We need a camera capsule that a patient swallows, so a clinic can look at the stomach and gut without a tube. The doctor also has to be able to turn it toward a suspect spot, on any heading and tipped at least 40 degrees either way from upright. The clinics already own the steering table, which puts a magnetic field of 5 to 30 mT across the patient, and the recorder vest, which talks both ways at 2.4 GHz. It's used once and never opened. People have to get it down, so no more than 15 mm across, 31 mm long and 6 g, smooth all over. It should see at least 120 degrees, take a picture a second for 8 hours, and still show the stomach wall from 40 mm away. It must be sealed to IP68 and bear body heat and juices from pH 2 to 8.

The buyer is a medical supplier that sells to clinics through its web shop and posts them in small parcels. A dead capsule is a return and a lost appointment. So it has to survive a 1 m drop in its pack, keep 18 months on the shelf, and start by itself when the nurse takes it out of the pack. Figure on 50,000 a year, and a cost to make under 45 dollars.

The shop is an injection moulder with a small electronics line. Two limits to know about: they can't fill casing plastics in walls under 1 mm, and their board line makes rigid boards only.

**Design reasoning**

**What has to fit in 6 grams**

The mass limit bites before the size limit does. At 15 mm across with 1 mm walls I could fit two 11.6 x 3.6 mm button cells. At the density of a small silver oxide cell (0.8 g in 191 mm3) they would weigh about 3.2 g, and everything else needs over 3 g. So I take two SR927W cells, 9.5 x 2.7 mm at most and 1.6 g the pair. In series they give 3.1 V and 55 mAh.

I estimate 3.1 mC a picture to read, compress, send and light it, and 4.5 mC in the stomach, where the flash is stronger. Half an hour there at two a second and 7.5 hours at one is 3,600 x 4.5 mC + 27,000 x 3.1 mC = 100 C, or 28 mAh, plus 0.8 mAh at rest. After self-discharge, shelf drain and the loss at pulsed current I count on 37 mAh. That is enough, but two full pictures a second throughout would not last the day.

With these cells the capsule closes at 13.0 x 27.9 mm.

**Turning it from outside**

The table supplies the field, so the capsule needs a magnetic moment. The hardest turn is from lying to standing in a wet stomach. Weight less buoyancy, taken about the foot as the longest lever, is 0.049 N x 12.4 mm - 0.030 N x 13.5 mm = 0.2 mN m. At 5 mT that asks for 0.04 A m2. A coil filling a 13 mm bore would need 300 ampere-turns, or 10,000 turns at 30 mA, so it is out. A neodymium ring, 8 x 2.5 x 1.5 mm and magnetised along the axis, has 0.077 A m2 and weighs 0.5 g. It gives 0.38 mN m at 5 mT and 2.3 at 30 mT.

In the tail the ring would crowd the switch, and any pull on it would tip the capsule. I put it between cells and processor, within 2 mm of the mass centre. It also draws the steel cells up against the 0.35 mm ledge of its carrier. The converters' coils work in its field, so they must have metal powder cores; ferrite would saturate.

**Boards across the axis**

One long board beside the cells would have at most 11.5 x 19 mm = 218 mm2, even in a 15 mm casing, and the image sensor would still need a board facing forward. Four round boards across the axis give about 290 mm2, and a fifth, ring-shaped one carries the LEDs. A single board with flexible sections would suit, but our line can't make it and buying it in works against the cost aim. So there are five rigid boards, 0.5 mm thick, and four bought polyimide jumpers, soldered while the boards lie flat and then folded. The long jumper has a wave in it for slack.

Small mouldings in glass-filled PBT space the boards. At the three middle boards, three 0.8 mm pins of one moulding pass through the board's notches into 0.84 mm radial slots in the next, so the boards' own play doesn't add up. The pins stand at 60, 120 and 260 degrees, and a piece goes on only one way round. Centring matters because the 10.2 mm rings near the tail have only 0.21 mm to the shell's wall. The tail end floats in silicone potting, which takes up the stack's scatter in length.

**Keeping the cells connected**

Cells of this size run from 2.4 to 2.7 mm high, so both contacts are springs. Below is a gilt V of 0.06 mm spring steel. Its two wings balance, so its foot only presses on the board, and two slender soldered rails beside it carry the current. Above, a coil spring passes through the magnet's bore: 0.79 N/mm x 1.55 mm = 1.2 N. If a knock throws the smallest cells down on their seat, it still presses with about 0.6 N.

A pull tab or button would need a hole in the wall. Instead a reed switch holds the capsule off while a small magnet in the pack is near. Two 10 megohm resistors then drain 3.1 V / 20 megohm = 0.155 microamp, or 2 mAh in 18 months. The steering ring puts about 20 mT at the reed, so the reed lies across the axis, square to that field. Once the recorder answers, the processor latches the supply on, and the steering table can't switch it off.

**Seeing 120 degrees through a dome**

Two moulded acrylic aspheres with a 0.38 mm stop between them draw 140 degrees as a 1.46 mm circle, inside the sensor's 1.55 mm of rows. Ground glass would hold its shape better, but at 50,000 a year moulded lenses serve the cost. Lenses this small depend on centring, so their rims are held to 3.4 +0.025/-0.045 mm in a 3.45 +0.045/-0.025 mm bore.

The barrel screws into the lens holder on an M5.5 x 0.35 thread, is focused on a live picture, and is then glued. The lens's pupil has to lie near the dome's centre, or the LEDs' reflections reach the picture. Near the axis it works out 0.16 mm below that centre. Six LEDs on an 8.2 mm circle light all round, and the barrel's hood stands just above their tops, so they don't shine straight into the lens.

**Casing and seam**

Shell and dome are polycarbonate, moulded with 1.0 mm walls and half a degree of draft. At the shell's foot a 1.0 mm floor would leave 0.9 mm over the gate's dimple and 0.95 mm at the rounded edge, less than the shop can fill. So the floor is 1.2 mm thick, which leaves 1.1 mm over the dimple and 1.0 mm at the edge. That takes 5.5 mm3 of room from the potting, and the shop has to try it. An ultrasonic weld would shake the glass reed and the solder joints, so the seam is glued. The dome's plain skirt enters the shell by 1.9 mm with a gap of 0.045 mm at the rim. That leaves a lip of only 0.46 mm, which won't fill, so the shell is moulded thicker there and its seat is bored in one chucking. The dome goes in dry, so the air gets out, and the glue is wicked in and cured through it. A bead of clear glue then fills the ledge that the shell's rim leaves round the dome.

The whole stack hangs by the lens holder's flange, between a step in the shell and the end of the skirt.

**The antenna**

A quarter wave at 2.44 GHz is 31 mm in air. Potting and tissue shorten it to about half, so 15 mm of copper wire, bent to a 240 degree arc, fits the tail below the radio board.

**Order of assembly**

Boards are soldered and joined by their links. The tail pack is built first, then sleeve and cells with a storage magnet near, then magnet carrier, spring and processor, then the focused camera. Potting is dosed into the shell, the stack slides in antenna first, the dome closes it, and the bead goes round the seam last. Nothing is serviced, so every capsule is tested for leaks, picture, radio and steering before packing.

**Check against the brief**

- Size: met, 13.0 x 27.9 mm over the lip and dome, against 15 x 31 mm.
- Smooth all over: by design, but to be tested. The shell's rim alone would leave a 0.5 mm ledge round the dome, rounded at 0.2 mm. The bead of clear glue carries on from that rounding, leaning in by 25 degrees, and runs out where the dome leans by 13, so a bend of 12 degrees is all that's left there. It ends 1.35 mm above the dome's centre, and the camera's view begins at 1.9 mm. It may throw LED light into the picture, so it is to be tested on a live picture as well as with dummies. Lower down, the shell steps out by 0.075 mm over a height of 0.2 mm into its lip, with bends of up to 21 degrees, and the foot has the gate's dimple, 0.1 mm deep.
- Mass: about 5 g by adding up the pieces. To be weighed.
- Steering: to be tested. At the weakest field there is 0.38 mN m against 0.2 for lifting alone, and the rest has to overcome mucus and folds. Nothing in the capsule limits heading or tilt. A dry stomach wall needs up to 0.049 N x 12.4 mm = 0.61 mN m, or 8 mT, so at 5 mT the capsule can't stand up there. That stays open: the buyer must say whether the clinics can set 8 mT or have the patient drink first. If not, the magnet must grow to 0.13 A m2, which also lifts its own added weight. Up to about 3.4 mT would then lie along the reed, so that must lie squarer to the magnet or farther from it.
- View: 140 degrees by design. To be tested on each camera at focusing; some will fall outside through lens centring. The picture's rim gets only about 40% of the centre's light.
- Eight hours at a picture a second: 29 of 37 mAh by estimate, with two a second in the first half hour. To be tested with real cells at 37 C.
- Stomach wall at 40 mm: to be tested; the flash is only worked out.
- Vest: to be tested. The antenna's matching parts must be trimmed in a tissue phantom.
- Shelf life and self-start: the drain is met by calculation. The reed's margin is thin: up to 2 mT may lie along it, and it opens by 2.5 mT. To be tested.
- Drop: to be tested. I assume 1000 g. Tail first, the stack's 37 N lands on a step that the flange overlaps by 0.13 mm. Less the flange's cut-outs that is 3.9 mm2, or 9.5 MPa. The weakest glue joint is the cell sleeve's lower lap: 21 N on 9 mm2, or 2.3 MPa.
- IP68, body heat and pH 2 to 8: to be tested together, at 37 C. The glued seam is the only seal.
- Shop's limits: met. The boards are all rigid, and the casing is moulded with at least 1 mm of wall. At the shell's foot that is 1.2 - 0.1 = 1.1 mm over the dimple, and 6.3 - 5.3 = 1.0 mm between the two spheres at the rounded edge.
- Cost: not costed. Parts, moulding and line time must be added up against the 45 dollars before release. Moulded lenses, standard cells, rigid boards and bought jumpers serve it.

design.py (build123d, millimetres) builds the pieces and their assembly, and ends with product, the parts list, where each made piece names the folder of its shop programs. Its other words: bodies: what moves as one, the first standing still; joins: how the copies of a body hold; rocks: how it rocks; springs: their two ends; cables: drawn only; order: each copy with the way it comes from, and how far; show: about six seconds of the product at work; stands: false if it is held, hung or bolted down; spins: how it spins; in_place: wound, tied or threaded where it sits; yearly: how many are made in a year; spec: the ratings, loads, sizes and flows of such a product; tolerances: datums, sizes and fits that matter, by piece.

FILE: design.py
"""Capsule endoscope robot: a swallowable camera that an outer magnet steers."""

import math

from build123d import *


# Casing
LENGTH = 27.9
DIAMETER = 13.0
WALL = 1.0
DRAFT = 0.5
TAIL_R = 6.3
TAIL_Z = 5.5  # centre of the tail's sphere, which is cut to a flat foot
FOOT_BLEND = 2.0
RIM_Z = 22.0
LIP_H = 2.0
LIP_BLEND = 0.2
RIM_ROUND = 0.2
DOME_D = 12.0
DOME_Z = LENGTH - DOME_D / 2  # centre of the dome; the lens pupil lies within 0.2 of it
DIMPLE_D, DIMPLE_H = 2.0, 0.1  # sinks the gate's scar in the foot
FLOOR_H = 1.2  # leaves 1.1 over the dimple, and 1.0 at the foot's rounded edge

# The seam. The plain skirt is seated dry, so that the air gets out; the nest holds it down while glue is wicked in from the rim and cured through the dome
SEAT_DEPTH = 2.0  # its lip is too thin for the mould, so the seat is bored
GLUE_GAP = 0.045  # at the rim; the skirt's draft narrows it to 0.03
SEAT_D = DOME_D + 2 * GLUE_GAP
SEAT_Z = RIM_Z - SEAT_DEPTH
SEAT_LEAD = 0.1
SKIRT_Z = SEAT_Z + 0.1  # the skirt ends on the lens holder's flange; its gate's scar stays clear of the seat's shoulder
FLANGE_D, FLANGE_H = 11.3, 0.8  # the stack hangs by this flange
STEP_D, STEP_Z = FLANGE_D + 0.1, SKIRT_Z - FLANGE_H
BEAD_RISE, BEAD_LEAN = 13, 25  # in degrees: how far the bead runs up the dome, where the view begins at 18, and its lean from upright

# The stack, from the tail up: heights of the boards' undersides. It is rigid; its glue lines and scatter end up in the tail's potting
# It may be 0.65 longer when its end is 0.1 off centre, and 0.2 with all the play of mouldings and radio board taken up one way
BOARD_T = 0.5
RADIO_Z = 3.9
RADIO_GAP = 2.0
SWITCH_Z = RADIO_Z + BOARD_T + RADIO_GAP
BAY_Z = SWITCH_Z + BOARD_T
CELL_STOP_H = 0.8  # the cell seat stops the cells this far above the switch board
CONTACT_GAP = CELL_STOP_H + 0.15  # 0.8 to 1.7, with the bay's scatter and cells of 2.7 to 2.4
CELL_D, CELL_H = 9.5, 2.7  # IEC SR57 (SR927), at its largest
CELL_CAP_D, CELL_CAP_H = 7.6, 0.4  # the cells are ordered with a cap this wide
CELL_Z = BAY_Z + CONTACT_GAP
CELLS_TOP = CELL_Z + 2 * CELL_H
MAGNET_D, MAGNET_BORE, MAGNET_H = 8.0, 2.5, 1.5
LEDGE_H = 0.35  # the magnet draws the cells against the ledge of its carrier; so low, it lies within 2 of the mass centre
MAGNET_Z = CELLS_TOP + LEDGE_H
HEADROOM = 1.0  # for the parts under the processor board, and the negative contact's length
PROCESSOR_Z = MAGNET_Z + MAGNET_H + HEADROOM
CAMERA_GAP = 1.95
SENSOR_Z = PROCESSOR_Z + BOARD_T + CAMERA_GAP
HOLDER_Z = SENSOR_Z + BOARD_T
LED_Z = 21.6

# Boards and the mouldings between them
RIB = 0.85  # the mouldings' wall
RADIO_D, RADIO_SPACER_D = 9.4, 9.9  # the radio board, and its spacer's foot, where the tail narrows
SWITCH_D, TAIL_RING_D = 10.0, 10.2  # the switch board, and the mouldings on its two faces
BOARD_D, STACK_D = 10.3, 10.4  # processor and sensor board, and the mouldings on their faces
LED_BOARD_D = 9.75
LED_HOLE_D = 5.3
PART_CLEAR = 0.25  # from a moulding to the nearest pad: the board's play, the placing and the solder's fillet

# The mouldings centre each other: three pilot pins of one pass through the board's notches into radial slots of the next
# Three such joints and the sleeve's two spigots leave the tail at most 0.17 off the flange's axis, where the shell gives it 0.21
PEG_D, PEG_H, PEG_LEAD = 0.8, 0.35, 0.1
NOTCH_W = 1.0
PILOTS = (60, 120, 260)  # uneven, so that a piece goes on only one way round
PILOT_H, PILOT_SLOT_W, PILOT_SLOT_H = BOARD_T + 0.4, PEG_D + 0.04, 0.5
LED_PEGS = (60, 300)  # seen through the dome, they tell the packer how the reed lies
RADIO_PEGS = (120, 240)
RADIO_PEG_R, SWITCH_PEG_R, STACK_PEG_R = ((d - RIB) / 2 for d in (RADIO_SPACER_D, TAIL_RING_D, STACK_D))
LED_PEG_R = 4.35

# Flexible links: ways, pitch, side of the axis, and how far out the fold stands
LINK_T = 0.12
LINK_BEND = 0.55
LINK_PAD, LINK_RELIEF = 0.6, 0.3  # a foot's soldered length, and the free length between that and the fold
LINK_EDGE = 0.05  # film beyond the outer ways' pitch
LINK_FLAT = 0.2  # a board's flat lies this far inside the fold
WAVE_ANGLE, WAVE_DROP = 60, 0.15  # a wave beside the magnet, below the upper fold, gives the long link 0.35 of slack
LED_LINK = dict(ways=2, pitch=0.5, side=-1, reach=4.85, height=LED_Z - HOLDER_Z)
CAMERA_LINK = dict(ways=18, pitch=0.3, side=1, reach=4.35, height=CAMERA_GAP)
CELL_LINK = dict(ways=9, pitch=0.3, side=-1, reach=4.95, height=PROCESSOR_Z - BAY_Z, wave=True)
RADIO_LINK = dict(ways=8, pitch=0.3, side=1, reach=4.7, height=RADIO_GAP)

# Inner mouldings
INNER_DRAFT = 1.0
LEAD_IN = 0.15
GATE_FLAT, DEEP_GATE_FLAT = 0.2, 0.35  # a flat keeps the gate's scar off the bore round it; the deep one is for pieces that fit their bore closely
CAMERA_OPENING, RADIO_OPENING = 88, 50  # degrees left open for a link
FOOT_BEVEL_H = 0.6  # of the radio spacer
SPIGOT_D = DOME_D - 2 * WALL - 0.15
HOLLOW_R, HOLLOW_W = 3.9, 1.0  # the groove that cores the lens holder out
LED_SLOT_W, LED_SLOT_X = 1.5, 3.2

# Cell bay: the sleeve is glued on spigots of the cell seat and the magnet carrier, between keys that clock them
SLEEVE_BORE, SLEEVE_T, SLEEVE_OPENING = CELL_D + 0.1, 0.25, 64
SLEEVE_SPIGOT_D, KEY_PLAY = SLEEVE_BORE - 0.05, 1  # the play is in degrees
SEAT_BORE, SEAT_RIM_H = 8.0, 0.3
TIP_WAY_W, TIP_WAY_H = 1.8, 0.3  # across the seat's top, for the tips of the positive contact
CARRIER_LAP = 0.6
SLEEVE_Z = BAY_Z + SEAT_RIM_H
SLEEVE_H = CELLS_TOP + CARRIER_LAP - SLEEVE_Z
BAY_D = MAGNET_D + 0.08
LEDGE_BORE = CELL_CAP_D - 1.0
CELL_SLOT_W, CELL_SLOT_X = 3.2, 3.7  # way for the long link

# Lamp
LED_COUNT, LED_CIRCLE_D, LED_FIRST = 6, 8.2, 30
LED_SIZE = (1.6, 0.8, 0.6)  # 0603 chip
LED_BASE_H, LED_CAP_L = 0.2, 1.3

# Camera: a spreading lens, the stop and a gathering lens, f 0.63 at f/2.45. It draws 140 degrees all round as a circle of 1.46, within the sensor's 480 rows
# In white light, 10 mm off the dome, the spot's rms radius is 2.5 microns on the axis and 7 at the rim, which gets 40% of the centre's light
SENSOR_W, SENSOR_H = 3.6, 0.8  # its pixels lie 0.4 under the top of its glass
PIXELS = (2.05, 1.55)
POCKET_W, POCKET_H, POCKET_CORNER = SENSOR_W + 0.08, SENSOR_H + 0.05, 0.1  # it centres the holder on the sensor, and stops the barrel above the glass
THREAD_D, THREAD_PITCH = 5.5, 0.35  # M5.5 x 0.35, moulded in holder and barrel
LENS_D = 3.4
LENS_PLAY = 0.05
LENS_BAND = 0.07  # rims and bore centre the lenses, so they are held closer than the other mouldings; their bands meet in the middle of the play
BORE_LIMITS, RIM_LIMITS = [-LENS_PLAY / 2, LENS_BAND - LENS_PLAY / 2], [LENS_PLAY / 2 - LENS_BAND, LENS_PLAY / 2]
KEY_FLAT = 0.2  # for the key that turns the barrel
FRONT_T, REAR_T = 0.5, 0.75  # on the axis
FACE = dict(radius=-2.1, conic=0, quartic=0.115, rim=1.1)  # the front lens's face
HOLLOW = dict(radius=-0.39, conic=-1, quartic=-0.55, rim=0.48)  # its back
CROWN = dict(radius=-1.15, conic=0, quartic=1.0, rim=0.3)  # the rear lens's face
BULGE = dict(radius=0.44, conic=-1, quartic=0, rim=0.5)  # its back
FACE_D, FACE_PROUD = 2.3, 0.25  # the face stands out of the front lens's flange, into the hood
HOLLOW_D, DISH_D = 1.3, 0.9  # where the hollow and the crown run out, beside the stop
MOAT_D, REAR_FLANGE_H = (1.1, 2.0), 1.05  # round the bulge, at its root and at the lens's foot
BACK_FOCUS, REAR_GAP, FRONT_GAP = 0.765, 0.015, 0.645  # the air from the sensor's glass to the rear lens, from that to the stop, and on to the front lens
STOP_T, STOP_HOLE = 0.05, 0.38
REAR_LENS_Z = HOLDER_Z + SENSOR_H + BACK_FOCUS  # the vertices of the lenses' backs
STOP_Z = REAR_LENS_Z + REAR_T + REAR_GAP
FRONT_LENS_Z = STOP_Z + STOP_T + FRONT_GAP
FRONT_LENS_TOP, REAR_LENS_TOP = FRONT_T - FACE_PROUD, REAR_T + REAR_GAP  # the tops of their flanges, above those vertices
HOOD_Z = FRONT_LENS_Z + FRONT_LENS_TOP
BARREL_Z = HOLDER_Z + POCKET_H + 0.15  # leaves the barrel 0.15 to focus inward
HEAD_D = LED_HOLE_D - 0.2
HOOD_BORE, HOOD_LAND, HOOD_D, HOOD_H = FACE_D + 0.3, 0.2, 4.3, 0.45  # clears the view, and shades the lens from the LEDs
BARREL_TOP = HOOD_Z + HOOD_H
THREAD_TOP = LED_Z - 0.3  # the holder's mouth above it is the well for the glue that locks the focus

# Positive contact: two tapered wings on a short foot, whose moments cancel. The foot only presses on the board; two slender rails are soldered by their ends
PLUS_T, PLUS_BEND, PLUS_ANGLE = 0.06, 0.5, 14
PLUS_FOOT_L, PLUS_ROOT_W, PLUS_TIP_W = 0.5, 3.8, 1.2
RAIL_L, RAIL_W, RAIL_SLOT, PLUS_CORNER = 4.8, 0.4, 0.3, 0.1  # a neck as wide as a rail crosses the slot
TIP_L, TIP_ANGLE = 0.15, 20
PLUS_PLACE = Location((0, 0, BAY_Z), (0, 0, 90))  # along the reed, square to the long link

# Negative contact: a coil spring through the magnet's bore
SPRING_D, SPRING_WIRE, SPRING_COILS, SPRING_FREE = 2.3, 0.25, 5, 4.4
SPRING_FITTED = PROCESSOR_Z - CELLS_TOP

# Reed switch, antenna, and the tall parts under the radio board
REED_D, REED_L = 1.2, 4.1  # its glass stays 0.1 below the switch board's top, and the positive contact's foot
REED_LEAD_D, REED_SPAN = 0.4, 7.2
REED_SLOT = (4.3, 1.4)  # centres the glass under the magnet
WIRE_D, WIRE_BEND = 0.4, 0.6
COIL_R, COIL_ARC = 3.2, 240  # 15 mm of wire below the board, a quarter wave at 2.44 GHz in potting, shell and tissue
COIL_DROP = 1.4  # below the radio board
FEED_ANGLE, FEED_HOLE_D, FEED_PROUD = 245, 0.6, 0.2
FEED_R = math.hypot(COIL_R, WIRE_BEND)
LEAD_ANGLE = COIL_ARC + math.degrees(math.atan2(WIRE_BEND, COIL_R))  # from the coil's free end
LEAD_L = COIL_DROP - WIRE_BEND + BOARD_T + FEED_PROUD
CRYSTAL_AT, RESERVOIR_AT = (-1.2, 1.0), (2.2, 2.6)
TAIL_PARTS = {CRYSTAL_AT: (2.0, 1.6, 1.0), RESERVOIR_AT: (1.0, 0.5, 0.6)}
ANTENNA_PLACE = Location((0, 0, RADIO_Z), (0, 0, FEED_ANGLE - LEAD_ANGLE))

# Steering: the field turns the capsule about a point between its mass centre and its magnet
PIVOT_Z = 13.5
TILT = 45

ON_FLOOR = (Align.CENTER, Align.CENTER, Align.MIN)
TOWARD_Y = (Align.CENTER, Align.MIN, Align.MIN)
AWAY_FROM_X = (Align.MAX, Align.CENTER, Align.MIN)


def polar(radius, angle):
    return radius * math.cos(math.radians(angle)), radius * math.sin(math.radians(angle))


def flare(height, angle=DRAFT):
    """How much a wall moves out over a height."""
    return height * math.tan(math.radians(angle))


def half_chord(radius, offset):
    return math.sqrt(radius**2 - offset**2)


def make_shell_body():
    """The solid outside of the shell: round tail on a flat foot, drafted side, and the lip at the mouth."""
    lip_z = RIM_Z - LIP_H - LIP_BLEND
    with BuildPart() as body:
        with BuildSketch(Plane.XZ) as section:
            with BuildLine():
                foot = (half_chord(TAIL_R, TAIL_Z), 0)
                RadiusArc(foot, (TAIL_R, TAIL_Z), -TAIL_R)
                Polyline((TAIL_R, TAIL_Z), (TAIL_R + flare(lip_z - TAIL_Z), lip_z), (DIAMETER / 2, lip_z + LIP_BLEND),
                         (DIAMETER / 2, RIM_Z), (0, RIM_Z), (0, DIMPLE_H), (DIMPLE_D / 2 - 2 * DIMPLE_H, DIMPLE_H), (DIMPLE_D / 2, 0), foot)
            make_face()
            fillet(section.vertices().group_by(Axis.Y)[0].sort_by(Axis.X)[-1], FOOT_BLEND)
            fillet(section.vertices().group_by(Axis.Y)[-1].sort_by(Axis.X)[-1], RIM_ROUND)
        revolve(axis=Axis.Z)
    return body.part


def make_shell_room():
    """The room in the shell as moulded."""
    r = TAIL_R - WALL
    with BuildPart() as room:
        with BuildSketch(Plane.XZ):
            with BuildLine():
                floor = (half_chord(r, TAIL_Z - FLOOR_H), FLOOR_H)
                RadiusArc(floor, (r, TAIL_Z), -r)
                Polyline((r, TAIL_Z), (r + flare(RIM_Z - TAIL_Z), RIM_Z), (0, RIM_Z), (0, FLOOR_H), floor)
            make_face()
        revolve(axis=Axis.Z)
    return room.part


def seat_line():
    """The shell's mouth from the rim down: the dome's seat, then the step for the flange, each with a lead-in."""
    seat, step, bore = SEAT_D / 2, STEP_D / 2, TAIL_R - WALL + flare(STEP_Z - TAIL_Z)
    return [(seat + SEAT_LEAD, RIM_Z), (seat, RIM_Z - SEAT_LEAD), (seat, SEAT_Z), (step + LEAD_IN, SEAT_Z), (step, SEAT_Z - LEAD_IN),
            (step, STEP_Z), (bore + SEAT_LEAD, STEP_Z), (bore - SEAT_LEAD, STEP_Z - 2 * SEAT_LEAD)]


def make_shell():
    with BuildPart() as shell:
        add(make_shell_body())
        add(make_shell_room(), mode=Mode.SUBTRACT)
        with BuildSketch(Plane.XZ):
            Polygon((0, RIM_Z), (0, STEP_Z - 2 * SEAT_LEAD), *reversed(seat_line()), align=None)
        revolve(axis=Axis.Z, mode=Mode.SUBTRACT)
    return shell.part


def make_dome():
    """A hemisphere of even wall on a drafted skirt, whose end presses the lens holder's flange down."""
    outer, inner, centre = DOME_D / 2, DOME_D / 2 - WALL, DOME_Z - SKIRT_Z
    with BuildPart() as dome:
        with BuildSketch(Plane.XZ):
            with BuildLine():
                Polyline((inner, centre), (inner + flare(centre), 2 * LEAD_IN), (inner + LEAD_IN, 0), (outer + flare(centre), 0), (outer, centre))
                CenterArc((0, centre), outer, 0, 90)
                Line((0, centre + outer), (0, centre + inner))
                CenterArc((0, centre), inner, 0, 90)
            make_face()
        revolve(axis=Axis.Z)
    return dome.part


def make_rim_bead():
    """Clear glue that fills the ledge round the dome. It carries on from the rim's rounding, and runs out on the dome below the camera's view."""
    start = math.degrees(math.asin((RIM_Z - DOME_Z) / (DOME_D / 2)))
    with BuildPart() as bead:
        with BuildSketch(Plane.XZ):
            with BuildLine():
                inside = CenterArc((0, DOME_Z), DOME_D / 2, start, BEAD_RISE - start)
                outside = CenterArc((DIAMETER / 2 - RIM_ROUND, RIM_Z - RIM_ROUND), RIM_ROUND, BEAD_LEAN, 90 - BEAD_LEAN)
                Line(inside @ 1, outside @ 0)
                Line(outside @ 1, inside @ 0)
            make_face()
        revolve(axis=Axis.Z)
    return bead.part


def make_peg(height=PEG_H):
    with BuildPart() as peg:
        Cylinder(PEG_D / 2, height, align=ON_FLOOR)
        chamfer(peg.edges().sort_by(Axis.Z)[-1], PEG_LEAD)
    return peg.part


def gate_flat(diameter, depth=GATE_FLAT):
    """What is cut from a round moulding to leave the flat for its gate."""
    with BuildPart() as cut:
        with Locations((0, diameter / 2 - depth, -diameter / 2)):
            Box(diameter, diameter, diameter, align=TOWARD_Y)
    return cut.part


def pegs_down(radius, angles):
    return [Location((*polar(radius, a), 0), (180, 0, 0)) for a in angles]


def pegs_up(radius, angles, height):
    return [Location((*polar(radius, a), height)) for a in angles]


def pilot_slots(radius, floor):
    """What is cut from a moulding's wall to take the next one's pilot pins. The slots lie radially, so shrinkage doesn't move the centre."""
    with BuildPart() as slots:
        with Locations([Location((*polar(radius + RIB / 2 + PEG_LEAD, a), floor), (0, 0, a)) for a in PILOTS]):
            Box(2 * RIB, PILOT_SLOT_W, PILOT_SLOT_H, align=AWAY_FROM_X)
    return slots.part


def spacer(foot_d, top_d, height, opening):
    """A ring between two boards, open toward +x for their link."""
    with BuildPart() as ring:
        with BuildSketch(Plane.XZ.rotated((0, 0, opening / 2))):
            Polygon((foot_d / 2 - RIB, 0), (foot_d / 2, 0), (top_d / 2, height), (top_d / 2 - RIB, height), align=None)
        revolve(axis=Axis.Z, revolution_arc=360 - opening)
        behind_flat = top_d / 2 - GATE_FLAT - RIB
        with Locations((0, behind_flat, 0)):  # keeps the wall even
            Box(2 * half_chord(top_d / 2 - RIB, behind_flat) + RIB / 2, RIB / 2, height, align=TOWARD_Y)
        add(gate_flat(top_d), mode=Mode.SUBTRACT)
    return ring.part


def make_radio_spacer():
    """It takes the cell seat's pilot pins, and carries the radio board on two pegs. Its foot is bevelled back to that board's rim, clear of the round tail."""
    with BuildPart() as ring:
        add(spacer(RADIO_SPACER_D, TAIL_RING_D, RADIO_GAP, RADIO_OPENING))
        add(pilot_slots(SWITCH_PEG_R, RADIO_GAP - PILOT_SLOT_H), mode=Mode.SUBTRACT)
        with Locations(pegs_down(RADIO_PEG_R, RADIO_PEGS)):
            add(make_peg())
        with BuildSketch(Plane.XZ):
            Polygon((RADIO_D / 2, -PEG_H), (TAIL_RING_D / 2, -PEG_H), (TAIL_RING_D / 2, FOOT_BEVEL_H), (RADIO_D / 2, 0), align=None)
        revolve(axis=Axis.Z, mode=Mode.SUBTRACT)
    return ring.part


def make_camera_spacer():
    """Its pilot pins reach through both boards, into the lens holder and the magnet carrier."""
    with BuildPart() as ring:
        add(spacer(STACK_D, STACK_D, CAMERA_GAP, CAMERA_OPENING))
        with Locations(*pegs_down(STACK_PEG_R, PILOTS), *pegs_up(STACK_PEG_R, PILOTS, CAMERA_GAP)):
            add(make_peg(PILOT_H))
    return ring.part


def sleeve_rebate(shoulder, end):
    """What is cut from a moulding, from its end to a shoulder, to leave the sleeve's spigot with a lead-in, and a key at each edge of the sleeve."""
    spigot, lead, opening = SLEEVE_SPIGOT_D / 2, math.copysign(SEAT_LEAD, shoulder - end), SLEEVE_OPENING - 2 * KEY_PLAY
    with BuildPart() as rebate:
        with BuildSketch(Plane.XZ.rotated((0, 0, 180 + opening / 2))):
            Polygon((spigot, shoulder), (spigot, end + lead), (spigot - SEAT_LEAD, end), (DIAMETER / 2, end), (DIAMETER / 2, shoulder), align=None)
        revolve(axis=Axis.Z, revolution_arc=360 - opening)
    return rebate.part


def make_cell_seat():
    """A ring on the switch board, piloted in the radio spacer and open for the long link. It carries the sleeve, and stops the cells before the wings are overbent."""
    with BuildPart() as seat:
        Cylinder(TAIL_RING_D / 2, CELL_STOP_H, align=ON_FLOOR)
        Hole(SEAT_BORE / 2)
        Box(TAIL_RING_D, CELL_SLOT_W, CELL_STOP_H, align=AWAY_FROM_X, mode=Mode.SUBTRACT)
        with Locations((0, 0, CELL_STOP_H - TIP_WAY_H)):
            Box(TIP_WAY_W, TAIL_RING_D, TIP_WAY_H, align=ON_FLOOR, mode=Mode.SUBTRACT)
        add(sleeve_rebate(SEAT_RIM_H, CELL_STOP_H), mode=Mode.SUBTRACT)
        add(gate_flat(TAIL_RING_D), rotation=(0, 0, -90), mode=Mode.SUBTRACT)
        with Locations(pegs_down(SWITCH_PEG_R, PILOTS)):
            add(make_peg(PILOT_H))
    return seat.part


def make_magnet_carrier():
    """A ring round the magnet that closes the cell bay, under the processor board. Its ledge lies between the magnet and the upper cell's cap."""
    top = PROCESSOR_Z - CELLS_TOP
    with BuildPart() as carrier:
        with BuildSketch(Plane.XZ):
            Polygon((LEDGE_BORE / 2, 0), (STACK_D / 2, 0), (STACK_D / 2, top), (BAY_D / 2 + LEAD_IN, top), (BAY_D / 2, top - 2 * LEAD_IN),
                    (BAY_D / 2, LEDGE_H), (LEDGE_BORE / 2, LEDGE_H), align=None)
        revolve(axis=Axis.Z)
        with Locations((-CELL_SLOT_X, 0, 0)):
            Box(STACK_D, CELL_SLOT_W, top, align=AWAY_FROM_X, mode=Mode.SUBTRACT)
        add(sleeve_rebate(CARRIER_LAP, 0), mode=Mode.SUBTRACT)
        add(gate_flat(STACK_D), mode=Mode.SUBTRACT)
        add(pilot_slots(STACK_PEG_R, top - PILOT_SLOT_H), mode=Mode.SUBTRACT)
    return carrier.part


def make_lens_holder():
    """Its pocket fits the image sensor and its thread the barrel, in one moulding. It carries the LED board; its spigot centres the camera in the dome."""
    step, shoulder, top = STEP_Z - HOLDER_Z, SKIRT_Z - HOLDER_Z, LED_Z - HOLDER_Z
    with BuildPart() as holder:
        with BuildSketch(Plane.XZ) as section:
            Polygon((0, 0), (STACK_D / 2, 0), (STACK_D / 2, step), (FLANGE_D / 2, step), (FLANGE_D / 2, shoulder), (SPIGOT_D / 2, shoulder), (SPIGOT_D / 2, top),
                    (THREAD_D / 2, top), (THREAD_D / 2, POCKET_H), (0, POCKET_H), align=None)
            chamfer(section.vertices().group_by(Axis.Y)[-1], LEAD_IN)
            with Locations((HOLLOW_R, 0)):
                Trapezoid(HOLLOW_W, shoulder, 90 - INNER_DRAFT, align=(Align.CENTER, Align.MIN), mode=Mode.SUBTRACT)
        revolve(axis=Axis.Z)
        with BuildSketch():
            RectangleRounded(POCKET_W, POCKET_W, POCKET_CORNER)
        extrude(amount=POCKET_H, mode=Mode.SUBTRACT)
        chamfer(holder.edges().group_by(Axis.Z)[0].filter_by(lambda e: (e @ 0.5).length < HOLLOW_R - HOLLOW_W), LEAD_IN)
        with Locations((-LED_SLOT_X, 0, 0)):  # way for the LED link
            Box(FLANGE_D, LED_SLOT_W, top, align=AWAY_FROM_X, mode=Mode.SUBTRACT)
        add(gate_flat(FLANGE_D, DEEP_GATE_FLAT), mode=Mode.SUBTRACT)
        add(pilot_slots(STACK_PEG_R, 0), mode=Mode.SUBTRACT)
        with Locations(pegs_up(LED_PEG_R, LED_PEGS, top)):
            add(make_peg())
    return holder.part


def make_lens_barrel():
    """Threaded outside, with two flats on its head to focus by. Loaded from behind: the front lens lies on the hood's lip, the stop on that, and the rear lens on the stop."""
    bore, shoulder, lip, top = (LENS_D + LENS_PLAY) / 2, THREAD_TOP - BARREL_Z, HOOD_Z - BARREL_Z, BARREL_TOP - BARREL_Z
    with BuildPart() as barrel:
        with BuildSketch(Plane.XZ) as section:
            Polygon((bore, 0), (THREAD_D / 2, 0), (THREAD_D / 2, shoulder), (HEAD_D / 2, shoulder), (HEAD_D / 2, top), (HOOD_D / 2, top),
                    (HOOD_BORE / 2, lip + HOOD_LAND), (HOOD_BORE / 2, lip), (bore, lip), align=None)
            chamfer(section.vertices().group_by(Axis.Y)[0], LEAD_IN)
        revolve(axis=Axis.Z)
        with PolarLocations(0, 2), Locations((0, HEAD_D / 2 - KEY_FLAT, shoulder)):
            Box(HEAD_D, HEAD_D, top, align=TOWARD_Y, mode=Mode.SUBTRACT)
    return barrel.part


def asphere(vertex, radius, conic, quartic, rim):
    """Points of a lens surface from the axis to its rim: a conic section and a term in the fourth power. A positive radius curves upward."""
    return [(r, vertex + r**2 / radius / (1 + math.sqrt(1 - (1 + conic) * (r / radius) ** 2)) + quartic * r**4) for r in (rim * k / 16 for k in range(17))]


def surface(points):
    """A smooth curve through a lens surface's points, level on the axis."""
    (r0, z0), (r1, z1), (r2, z2) = points[-3:]
    return Spline(points, tangents=((1, 0), (3 * r2 - 4 * r1 + r0, 3 * z2 - 4 * z1 + z0)))


def make_front_lens():
    """A meniscus that narrows the wide view. Its foot spaces it from the stop."""
    face, back = asphere(FRONT_T, **FACE), asphere(0, **HOLLOW)
    with BuildPart() as lens:
        with BuildSketch(Plane.XZ):
            with BuildLine():
                surface(back)
                Polyline(back[-1], (HOLLOW_D / 2, -FRONT_GAP), (LENS_D / 2, -FRONT_GAP), (LENS_D / 2, FRONT_LENS_TOP), (FACE_D / 2, FRONT_LENS_TOP), face[-1])
                surface(face)
                Line(face[0], back[0])
            make_face()
        revolve(axis=Axis.Z)
        add(gate_flat(LENS_D, DEEP_GATE_FLAT), mode=Mode.SUBTRACT)
    return lens.part


def make_rear_lens():
    """A crown close behind the stop, and a bulge that forms the picture, guarded by the lens's foot."""
    face, back, foot = asphere(REAR_T, **CROWN), asphere(0, **BULGE), REAR_LENS_TOP - REAR_FLANGE_H
    with BuildPart() as lens:
        with BuildSketch(Plane.XZ):
            with BuildLine():
                surface(back)
                Polyline(back[-1], (MOAT_D[0] / 2, back[-1][1]), (MOAT_D[1] / 2, foot), (LENS_D / 2, foot), (LENS_D / 2, REAR_LENS_TOP), (DISH_D / 2, REAR_LENS_TOP), face[-1])
                surface(face)
                Line(face[0], back[0])
            make_face()
        revolve(axis=Axis.Z)
        add(gate_flat(LENS_D, DEEP_GATE_FLAT), mode=Mode.SUBTRACT)
    return lens.part


def make_aperture_stop():
    with BuildPart() as stop:
        Cylinder(LENS_D / 2, STOP_T, align=ON_FLOOR)
        Hole(STOP_HOLE / 2)
    return stop.part


def board(diameter, links, peg_r, notches):
    """A round board with a flat for each of its links and a notch for each peg."""
    with BuildPart() as disc:
        with BuildSketch():
            Circle(diameter / 2)
            for link in links:
                with Locations((link["side"] * (link["reach"] - LINK_FLAT + diameter / 2), 0)):
                    Rectangle(diameter, diameter, mode=Mode.SUBTRACT)
            for angle in notches:
                with Locations(Rot(Z=angle) * Pos(peg_r + NOTCH_W / 2, 0)):
                    SlotCenterToCenter(NOTCH_W, NOTCH_W, mode=Mode.SUBTRACT)
        extrude(amount=BOARD_T)
    return disc.part


def make_led_board():
    with BuildPart() as led_board:
        add(board(LED_BOARD_D, [], LED_PEG_R, LED_PEGS))
        Hole(LED_HOLE_D / 2)
    return led_board.part


def make_sensor_board():
    return board(BOARD_D, [LED_LINK, CAMERA_LINK], STACK_PEG_R, PILOTS)


def make_processor_board():
    return board(BOARD_D, [CAMERA_LINK, CELL_LINK], STACK_PEG_R, PILOTS)


def make_switch_board():
    with BuildPart() as switch_board:
        add(board(SWITCH_D, [CELL_LINK, RADIO_LINK], SWITCH_PEG_R, PILOTS))
        with BuildSketch():
            SlotOverall(*REED_SLOT, rotation=90)
        extrude(amount=BOARD_T, mode=Mode.SUBTRACT)
    return switch_board.part


def make_radio_board():
    with BuildPart() as radio_board:
        add(board(RADIO_D, [RADIO_LINK], RADIO_PEG_R, RADIO_PEGS))
        with Locations(polar(FEED_R, FEED_ANGLE)):
            Hole(FEED_HOLE_D / 2)
    return radio_board.part


def way_offsets(link):
    return [(k - (link["ways"] - 1) / 2) * link["pitch"] for k in range(link["ways"])]


def bent_line(start, heading, runs, radius):
    """The middle line of a bent strip. Each run is a straight length, and the bend that follows it (anticlockwise is positive)."""
    with BuildLine() as line:
        at = Vector(start)
        for length, turn in runs:
            if length:
                at = PolarLine(at, length, heading) @ 1
            if turn:
                at = JernArc(at, polar(1, heading), radius, turn) @ 1
            heading += turn
    return line.wire()


def link_line(link):
    """A link's line from the toe on the lower board, round its folds, to the toe under the upper one."""
    side, radius, foot, rise = link["side"], LINK_BEND - LINK_T / 2, LINK_PAD + LINK_RELIEF, link["height"] - 2 * LINK_BEND
    upright = [(rise, 90)]
    if link.get("wave"):
        below = rise - WAVE_DROP - 4 * radius * math.sin(math.radians(WAVE_ANGLE))
        upright = [(below, WAVE_ANGLE), (0, -WAVE_ANGLE), (0, -WAVE_ANGLE), (0, WAVE_ANGLE), (WAVE_DROP, 90)]
    runs = [(length, side * turn) for length, turn in [(foot, 90), *upright, (foot, 0)]]
    return bent_line((side * (link["reach"] - LINK_BEND - foot), LINK_T / 2), 90 - side * 90, runs, radius)


def folded_link(link):
    """A polyimide jumper as it lies folded between two boards, a foot soldered to each."""
    line = link_line(link)
    with BuildPart() as jumper:
        with BuildSketch(Plane.XZ):
            trace(line.edges(), line_width=LINK_T)
        extrude(amount=link["ways"] * link["pitch"] / 2 + LINK_EDGE, both=True)
    return jumper.part


def make_led_link():
    return folded_link(LED_LINK)


def make_camera_link():
    return folded_link(CAMERA_LINK)


def make_cell_link():
    return folded_link(CELL_LINK)


def make_radio_link():
    return folded_link(RADIO_LINK)


def leaf_length(rise, angle):
    """The straight part of a leaf that climbs by rise, through a bend at each of its ends."""
    in_bends = (2 * PLUS_BEND + PLUS_T) * (1 - math.cos(math.radians(angle)))
    return (rise - in_bends) / math.sin(math.radians(angle))


PLUS_RUNS = [(PLUS_FOOT_L / 2, PLUS_ANGLE), (leaf_length(CONTACT_GAP - PLUS_T, PLUS_ANGLE), -PLUS_ANGLE - TIP_ANGLE), (TIP_L, 0)]  # one wing, from the foot's middle
RAIL_IN, RAIL_OUT = PLUS_ROOT_W / 2 + RAIL_SLOT, PLUS_ROOT_W / 2 + RAIL_SLOT + RAIL_W


def make_positive_contact():
    """A shallow V whose two crests wipe on the lower cell's can. Its foot neither turns nor lifts under them, so the rails' solder carries only current."""
    line = bent_line((0, PLUS_T / 2), 0, PLUS_RUNS, PLUS_BEND + PLUS_T / 2)
    root, tip = PLUS_FOOT_L / 2, line.bounding_box().max.X + PLUS_T
    with BuildPart() as contact:
        with BuildSketch(Plane.XZ):
            trace(line.edges(), line_width=PLUS_T)
        extrude(amount=PLUS_ROOT_W / 2, both=True)
        with BuildSketch():
            Polygon((root, -PLUS_ROOT_W / 2), (tip, -PLUS_TIP_W / 2), (tip, PLUS_TIP_W / 2), (root, PLUS_ROOT_W / 2), align=None)
        extrude(amount=2 * CONTACT_GAP, mode=Mode.INTERSECT)
        mirror(about=Plane.YZ)
        with BuildSketch() as foot:
            Rectangle(PLUS_FOOT_L, PLUS_ROOT_W)
            Rectangle(RAIL_W, 2 * RAIL_OUT)
            with GridLocations(0, RAIL_IN + RAIL_OUT, 1, 2):
                Rectangle(RAIL_L, RAIL_W)
            fillet(foot.vertices().filter_by(lambda v: abs(v.Y) > RAIL_IN - PLUS_CORNER), PLUS_CORNER)
        extrude(amount=PLUS_T)
    return contact.part


def make_negative_contact():
    """A coil spring between a gold pad under the processor board and the upper cell's cap."""
    with BuildPart() as spring:
        Cylinder(SPRING_D / 2, SPRING_FITTED, align=ON_FLOOR)
        Hole(SPRING_D / 2 - SPRING_WIRE)
    return spring.part


def make_cell_sleeve():
    """Film round both cells, which insulates them and ties the two halves of the stack together; open toward -x for the long link."""
    with BuildPart() as sleeve:
        with BuildSketch(Plane.XZ.rotated((0, 0, 180 + SLEEVE_OPENING / 2))):
            with Locations((SLEEVE_BORE / 2, 0)):
                Rectangle(SLEEVE_T, SLEEVE_H, align=Align.MIN)
        revolve(axis=Axis.Z, revolution_arc=360 - SLEEVE_OPENING)
    return sleeve.part


def make_antenna():
    """An arc of wire round the tail, and its lead up through the radio board."""
    with BuildPart() as antenna:
        with BuildLine() as path:
            coil = CenterArc((0, 0, -COIL_DROP), COIL_R, 0, COIL_ARC)
            knee = (*polar(FEED_R, LEAD_ANGLE), WIRE_BEND - COIL_DROP)
            TangentArc(coil @ 1, knee, tangent=coil % 1)
            Line(knee, Vector(knee) + (0, 0, LEAD_L))
        with BuildSketch(Plane(coil @ 0, z_dir=coil % 0)):
            Circle(WIRE_D / 2)
        sweep(path=path.wire())
    return antenna.part


def make_tail_potting():
    """Dosed into the tail, it cures round the stack's end, wherever that comes to lie. It beds the radio board and holds the antenna."""
    with BuildPart() as potting:
        add(make_shell_room())
        split(bisect_by=Plane.XY.offset(RADIO_Z), keep=Keep.BOTTOM)
        add(ANTENNA_PLACE * make_antenna(), mode=Mode.SUBTRACT)
        for at, size in TAIL_PARTS.items():
            with Locations((*at, RADIO_Z)):
                Box(*size, align=(Align.CENTER, Align.CENTER, Align.MAX), mode=Mode.SUBTRACT)
    return potting.part


def make_cell():
    """The can is plus, the cap on top minus."""
    with BuildPart() as cell:
        Cylinder(CELL_D / 2, CELL_H - CELL_CAP_H, align=ON_FLOOR)
        fillet(cell.edges().filter_by(GeomType.CIRCLE), 0.25)
        Cylinder(CELL_CAP_D / 2, CELL_H, align=ON_FLOOR)
        fillet(cell.edges().sort_by(Axis.Z)[-1], 0.25)
    return cell.part


def make_magnet():
    with BuildPart() as magnet:
        Cylinder(MAGNET_D / 2, MAGNET_H, align=ON_FLOOR)
        Hole(MAGNET_BORE / 2)
        chamfer(magnet.edges().filter_by(GeomType.CIRCLE), LEAD_IN)
    return magnet.part


def make_reed_switch():
    """It lies across the axis, square to the steering magnet's field. With slot, pilots and bay at their limits and 3 degrees of skew, 2 mT lie along it."""
    with BuildPart() as reed:
        Cylinder(REED_D / 2, REED_L, rotation=(90, 0, 0))
        fillet(reed.edges().filter_by(GeomType.CIRCLE), REED_D / 3)
        Cylinder(REED_LEAD_D / 2, REED_SPAN, rotation=(90, 0, 0))
    return reed.part


def make_image_sensor():
    with BuildPart() as sensor:
        Box(SENSOR_W, SENSOR_W, SENSOR_H, align=ON_FLOOR)
        with BuildSketch(Plane.XY.offset(SENSOR_H)):
            Rectangle(*PIXELS)
        extrude(amount=-0.05, mode=Mode.SUBTRACT)
    return sensor.part


def make_led():
    length, width, height = LED_SIZE
    with BuildPart() as led:
        Box(length, width, LED_BASE_H, align=ON_FLOOR)
        Box(LED_CAP_L, width, height, align=ON_FLOOR)
        chamfer(led.edges().group_by(Axis.Z)[-1], 0.1)
    return led.part

LED_ANGLES = [LED_FIRST + k * 360 / LED_COUNT for k in range(LED_COUNT)]

if __name__ == "__main__":
    cell, led = make_cell(), make_led()
    assembly = Compound(children=[
        Location((0, 0, 0)) * make_shell(),  # Shell-1
        Location((0, 0, SKIRT_Z)) * make_dome(),  # Dome-1
        Location((0, 0, 0)) * make_rim_bead(),  # Rim bead-1
        ANTENNA_PLACE * make_antenna(),  # Antenna-1
        Location((0, 0, 0)) * make_tail_potting(),  # Tail potting-1
        Location((0, 0, RADIO_Z)) * make_radio_board(),  # Radio board-1
        Location((0, 0, RADIO_Z + BOARD_T)) * make_radio_link(),  # Radio link-1
        Location((0, 0, RADIO_Z + BOARD_T)) * make_radio_spacer(),  # Radio spacer-1
        Location((0, 0, SWITCH_Z)) * make_switch_board(),  # Switch board-1
        Location((0, 0, SWITCH_Z - REED_LEAD_D / 2)) * make_reed_switch(),  # Reed switch-1
        PLUS_PLACE * make_positive_contact(),  # Positive contact-1
        Location((0, 0, BAY_Z)) * make_cell_seat(),  # Cell seat-1
        Location((0, 0, SLEEVE_Z)) * make_cell_sleeve(),  # Cell sleeve-1
        Location((0, 0, BAY_Z)) * make_cell_link(),  # Cell link-1
        *[Location((0, 0, CELL_Z + k * CELL_H)) * cell for k in range(2)],  # Cell
        Location((0, 0, CELLS_TOP)) * make_magnet_carrier(),  # Magnet carrier-1
        Location((0, 0, MAGNET_Z)) * make_magnet(),  # Steering magnet-1
        Location((0, 0, CELLS_TOP)) * make_negative_contact(),  # Negative contact-1
        Location((0, 0, PROCESSOR_Z)) * make_processor_board(),  # Processor board-1
        Location((0, 0, PROCESSOR_Z + BOARD_T)) * make_camera_link(),  # Camera link-1
        Location((0, 0, PROCESSOR_Z + BOARD_T)) * make_camera_spacer(),  # Camera spacer-1
        Location((0, 0, SENSOR_Z)) * make_sensor_board(),  # Sensor board-1
        Location((0, 0, HOLDER_Z)) * make_image_sensor(),  # Image sensor-1
        Location((0, 0, HOLDER_Z)) * make_lens_holder(),  # Lens holder-1
        Location((0, 0, HOLDER_Z)) * make_led_link(),  # LED link-1
        Location((0, 0, BARREL_Z)) * make_lens_barrel(),  # Lens barrel-1
        Location((0, 0, REAR_LENS_Z)) * make_rear_lens(),  # Rear lens-1
        Location((0, 0, STOP_Z)) * make_aperture_stop(),  # Aperture stop-1
        Location((0, 0, FRONT_LENS_Z)) * make_front_lens(),  # Front lens-1
        Location((0, 0, LED_Z)) * make_led_board(),  # LED board-1
        *[Location((*polar(LED_CIRCLE_D / 2, a), LED_Z + BOARD_T), (0, 0, a + 90)) * led for a in LED_ANGLES],  # LED
    ])

LEDS = [f"LED-{k + 1}" for k in range(LED_COUNT)]
UP, DOWN = [0, 0, 1], [0, 0, -1]


def made(folder, material, finish, **more):
    return {"folder": folder, "material": material, "finish": finish, **more}


def jumper(link, grams):
    return {"bought": f"polyimide flat flex cable, solder ends, {link['ways']} ways at {link['pitch']} mm", "material": "PET", "finish": "#c8781e plastic", "flexible": True, "grams": grams}


def cores(link, z):
    """The copper ways in a link, from the pads of one board round its folds to those of the next."""
    edges = link_line(link).order_edges()
    stops = [(edges[0] @ 0, edges[0] % 0), *((edge @ 1, edge % 1) for edge in edges)]
    return [{"d": LINK_T, "finish": "copper", "through": [["capsule", [at.X, y, z + at.Y], [way.X, 0, way.Y]] for at, way in stops]} for y in way_offsets(link)]


def focus_thread(male, low, high):
    return [{"male": male, "d": THREAD_D, "pitch": THREAD_PITCH, "from": [0, 0, low], "to": [0, 0, high]}]


def put(copy, way=UP, travel=8):
    return {"put": copy if isinstance(copy, list) else [copy], "from": way, "travel": travel}


product = {
    "name": "Capsule endoscope robot",
    "yearly": 50000,
    "pieces": {
        "Shell": made("shell", "PC", "#86a898 plastic"),
        "Dome": made("dome", "PC", "clear"),
        "Lens holder": made("lens_holder", "PBT-GF30", "black plastic", threads=focus_thread(False, POCKET_H, LED_Z - HOLDER_Z)),
        "Lens barrel": made("lens_barrel", "PBT-GF30", "black plastic", threads=focus_thread(True, 0, THREAD_TOP - BARREL_Z)),
        "Front lens": made("front_lens", "acrylic", "clear"),
        "Rear lens": made("rear_lens", "acrylic", "clear"),
        "Aperture stop": made("aperture_stop", "stainless steel 304", "blackened steel"),
        "Camera spacer": made("camera_spacer", "PBT-GF30", "white plastic"),
        "Radio spacer": made("radio_spacer", "PBT-GF30", "white plastic"),
        "Magnet carrier": made("magnet_carrier", "PBT-GF30", "white plastic"),
        "Cell seat": made("cell_seat", "PBT-GF30", "white plastic"),
        "Cell sleeve": made("cell_sleeve", "PET", "#d9962e plastic"),
        "Positive contact": made("positive_contact", "stainless spring steel 301", "gold", flexible=True),
        "Negative contact": made("negative_contact", "stainless steel 304", "gold"),
        "Antenna": made("antenna", "copper", "copper"),
        "LED board": made("led_board", "FR4", "black plastic"),
        "Sensor board": made("sensor_board", "FR4", "green plastic"),
        "Processor board": made("processor_board", "FR4", "green plastic"),
        "Switch board": made("switch_board", "FR4", "green plastic"),
        "Radio board": made("radio_board", "FR4", "green plastic"),
        "LED": {"bought": "white LED 0603, 2.8 V 20 mA, 0.15 cd or more at 2 mA", "finish": "#e4ee6a plastic", "grams": 0.002},
        "Image sensor": {"bought": "CMOS image sensor 640 x 480, logic 2 V, analogue 3.3 V, 25 balls", "material": "glass", "finish": "#28406e plastic", "grams": 0.025},
        "Reed switch": {"bought": "reed switch, normally open, glass 1.2 x 4.1, selected to close at 4 to 5 mT and open by 2.5 mT", "material": "glass", "finish": "#9fd0b8 plastic", "grams": 0.015},
        # Each lot of cells is tried at 37 C with pulses of 30 mA, fresh and with a fifth of its charge left
        "Cell": {"bought": "silver oxide button cell SR927W (399), high drain, 1.55 V 0.055 Ah, 10 ohms at most", "finish": "nickel", "grams": 0.8},
        "Steering magnet": {"bought": "ring magnet 8 x 2.5 x 1.5, magnetised along, neodymium N52", "finish": "nickel", "grams": 0.5},  # 0.077 A m2
        "Tail potting": {"bought": "silicone potting compound, medical grade", "material": "silicone", "finish": "#d8d8d0 rubber"},
        "Rim bead": {"bought": "clear light-curing acrylate glue, medical grade", "material": "acrylic", "finish": "clear"},
        "LED link": jumper(LED_LINK, 0.002),
        "Camera link": jumper(CAMERA_LINK, 0.007),
        "Cell link": jumper(CELL_LINK, 0.012),
        "Radio link": jumper(RADIO_LINK, 0.005),
    },
    "tolerances": {
        "Lens barrel": {"features": [{"at": [0, 0, STOP_Z - BARREL_Z], "d": LENS_D + LENS_PLAY, "size": BORE_LIMITS}]},
        **{lens: {"features": [{"at": [-LENS_D / 2, 0, 0], "size": RIM_LIMITS}]} for lens in ("Front lens", "Rear lens")},
    },
    "bodies": {"capsule": ["Shell-1"]},
    "joins": [
        ["Dome-1", "Shell-1", "glue"],
        ["Rim bead-1", "Shell-1", "glue"],
        ["Rim bead-1", "Dome-1", "glue"],
        ["Lens holder-1", "Shell-1", "glue"],
        ["Radio spacer-1", "Radio board-1", "glue"],
        ["Radio spacer-1", "Switch board-1", "glue"],
        ["Cell seat-1", "Switch board-1", "glue"],
        ["Cell sleeve-1", "Cell seat-1", "glue"],
        ["Cell sleeve-1", "Magnet carrier-1", "glue"],
        ["Steering magnet-1", "Magnet carrier-1", "glue"],
        ["Magnet carrier-1", "Processor board-1", "glue"],
        ["Camera spacer-1", "Processor board-1", "glue"],
        ["Camera spacer-1", "Sensor board-1", "glue"],
        ["Lens holder-1", "Sensor board-1", "glue"],
        ["Lens holder-1", "LED board-1", "glue"],
        ["Lens barrel-1", "Lens holder-1", "glue"],
        ["Rear lens-1", "Lens barrel-1", "glue"],
        ["Antenna-1", "Radio board-1", "solder"],
        ["Radio link-1", "Radio board-1", "solder"],
        ["Radio link-1", "Switch board-1", "solder"],
        ["Reed switch-1", "Switch board-1", "solder"],
        ["Positive contact-1", "Switch board-1", "solder"],
        ["Cell link-1", "Switch board-1", "solder"],
        ["Cell link-1", "Processor board-1", "solder"],
        ["Camera link-1", "Processor board-1", "solder"],
        ["Camera link-1", "Sensor board-1", "solder"],
        ["Image sensor-1", "Sensor board-1", "solder"],
        ["LED link-1", "Sensor board-1", "solder"],
        ["LED link-1", "LED board-1", "solder"],
        *[[name, "LED board-1", "solder"] for name in LEDS],
    ],
    # The links are soldered while the five boards lie flat in a row, which is then folded up; here each goes in folded
    "order": [
        {"group": "lens", "steps": [{"put": ["Lens barrel-1"]}, put("Front lens-1", DOWN), put("Aperture stop-1", DOWN), put("Rear lens-1", DOWN)]},
        {"group": "lamp", "steps": [{"put": ["LED board-1"]}, put(LEDS)]},
        # The barrel is screwed to focus and locked with glue in the holder's open mouth, before the LED board covers that
        {"group": "camera", "steps": [{"put": ["Sensor board-1"]}, put("Image sensor-1"), put("LED link-1"), put("Lens holder-1"), put("@lens"), put("@lamp")]},
        {"group": "magnet", "steps": [{"put": ["Magnet carrier-1"]}, put("Steering magnet-1")]},
        {"group": "switch", "steps": [{"put": ["Switch board-1"]}, put("Reed switch-1", DOWN), put("Positive contact-1"), put("Cell seat-1")]},
        {"group": "processor", "steps": [{"put": ["Processor board-1"]}, put("Camera link-1"), put("Camera spacer-1")]},
        # The nest holds a storage magnet from the time the cells go in, and clamps the stack against the contacts until the glue has set
        {"group": "stack", "steps": [
            {"put": ["Radio board-1"]}, put("Antenna-1", DOWN), put("Radio link-1"), put("Radio spacer-1"), put("@switch"),
            put("Cell sleeve-1"), put("Cell-1"), put("Cell-2"), put("@magnet"), put("Negative contact-1"), put("@processor"),
            put("Cell link-1", [-1, 0, 0]), put("@camera")]},
        {"put": ["Shell-1"]},
        put("@stack", travel=25),
        {"put": ["Tail potting-1"], "in_place": "poured"},  # it is dosed before the stack goes in, and sets round it
        put("Dome-1"),
        put("Rim bead-1"),  # it is run round the rim as a liquid once the seam has cured; here it goes on set
    ],
    "springs": [{"copy": "Negative contact-1", "from": ["capsule", [0, 0, CELLS_TOP]], "to": ["capsule", [0, 0, PROCESSOR_Z]]}],
    # Rails: two SR927W cells in series give 3.1 V and 55 mAh behind 20 ohms at most. They reach the switch board by the positive contact, and
    # the ground planes by the negative one. Behind the reed's transistor a step-down converter gives 2.0 V, 34 mA at most, to controller,
    # radio and the sensor's logic. From that a step-up converter on the sensor board gives 3.3 V, 14 mA at most.
    # Both converters' coils have metal powder cores, as they work in the fields of the steering magnet and the outer one.
    # Stomach, in the first half hour: 11 mA for up to 60 ms takes 75 mW, which the cells bear up to 28 ohms. A wall 50 mm off gives 0.17 lux s.
    # Bowel: half that current for up to 20 ms takes 52 mW, which they bear up to 32 ohms at 2.9 V. If the rail sags, the controller chops deeper.
    # 0.4 mC to read, 1.4 to compress, 0.9 to send, and 0.4 to flash (1.8 in the stomach).
    # Half an hour at two pictures a second, 7.5 hours at one and 0.1 mA of rest take 29 mAh. Of the 55, 37 are counted on: less 10% of
    # self-discharge, 20% for the rate, and 2.7 for two years on the storage magnet. Two a second throughout, binned 2 x 2, take 19 mAh.
    # Image sensor: the controller's camera port and I2C, by the camera link. Six LEDs, 11 mA: Q1 on the sensor board, by the LED link.
    # Transceiver: SPI, by the cell link and the radio link. Thermistor: an ADC input on the processor board.
    # Reed switch: the gate of Q1 on the switch board, latched by the controller through the cell link. The steering magnet needs no supply.
    "cables": [
        *cores(RADIO_LINK, RADIO_Z + BOARD_T),
        *cores(CELL_LINK, BAY_Z),
        *cores(CAMERA_LINK, PROCESSOR_Z + BOARD_T),
        *cores(LED_LINK, HOLDER_Z),
    ],
    "stands": False,  # it can stand on its foot, but at work the gut and the outer magnet's field hold it
    "rocks": {"axis": [0, 1, 0], "centre": [0, 0, PIVOT_Z], "range": [-TILT, TILT]},
    "spins": {"axis": [0, 0, 1], "at": [0, 0, PIVOT_Z]},
    "show": [
        {"light": True, "seconds": 0.5},
        {"move": {"rock": TILT}, "seconds": 1},
        {"move": {"spin": 360}, "seconds": 2.5},
        {"move": {"rock": -TILT}, "seconds": 1.2},
        {"move": {"rock": 0}, "seconds": 0.8},
    ],
    "spec": {
        "size": [DIAMETER, DIAMETER, LENGTH],
        "grams": 5,
        "volts": 3.1,
        "watts": 0.015,
        "run_hours": 8,
        "ip": 68,
        "use": "single use, swallowed",
    },
}
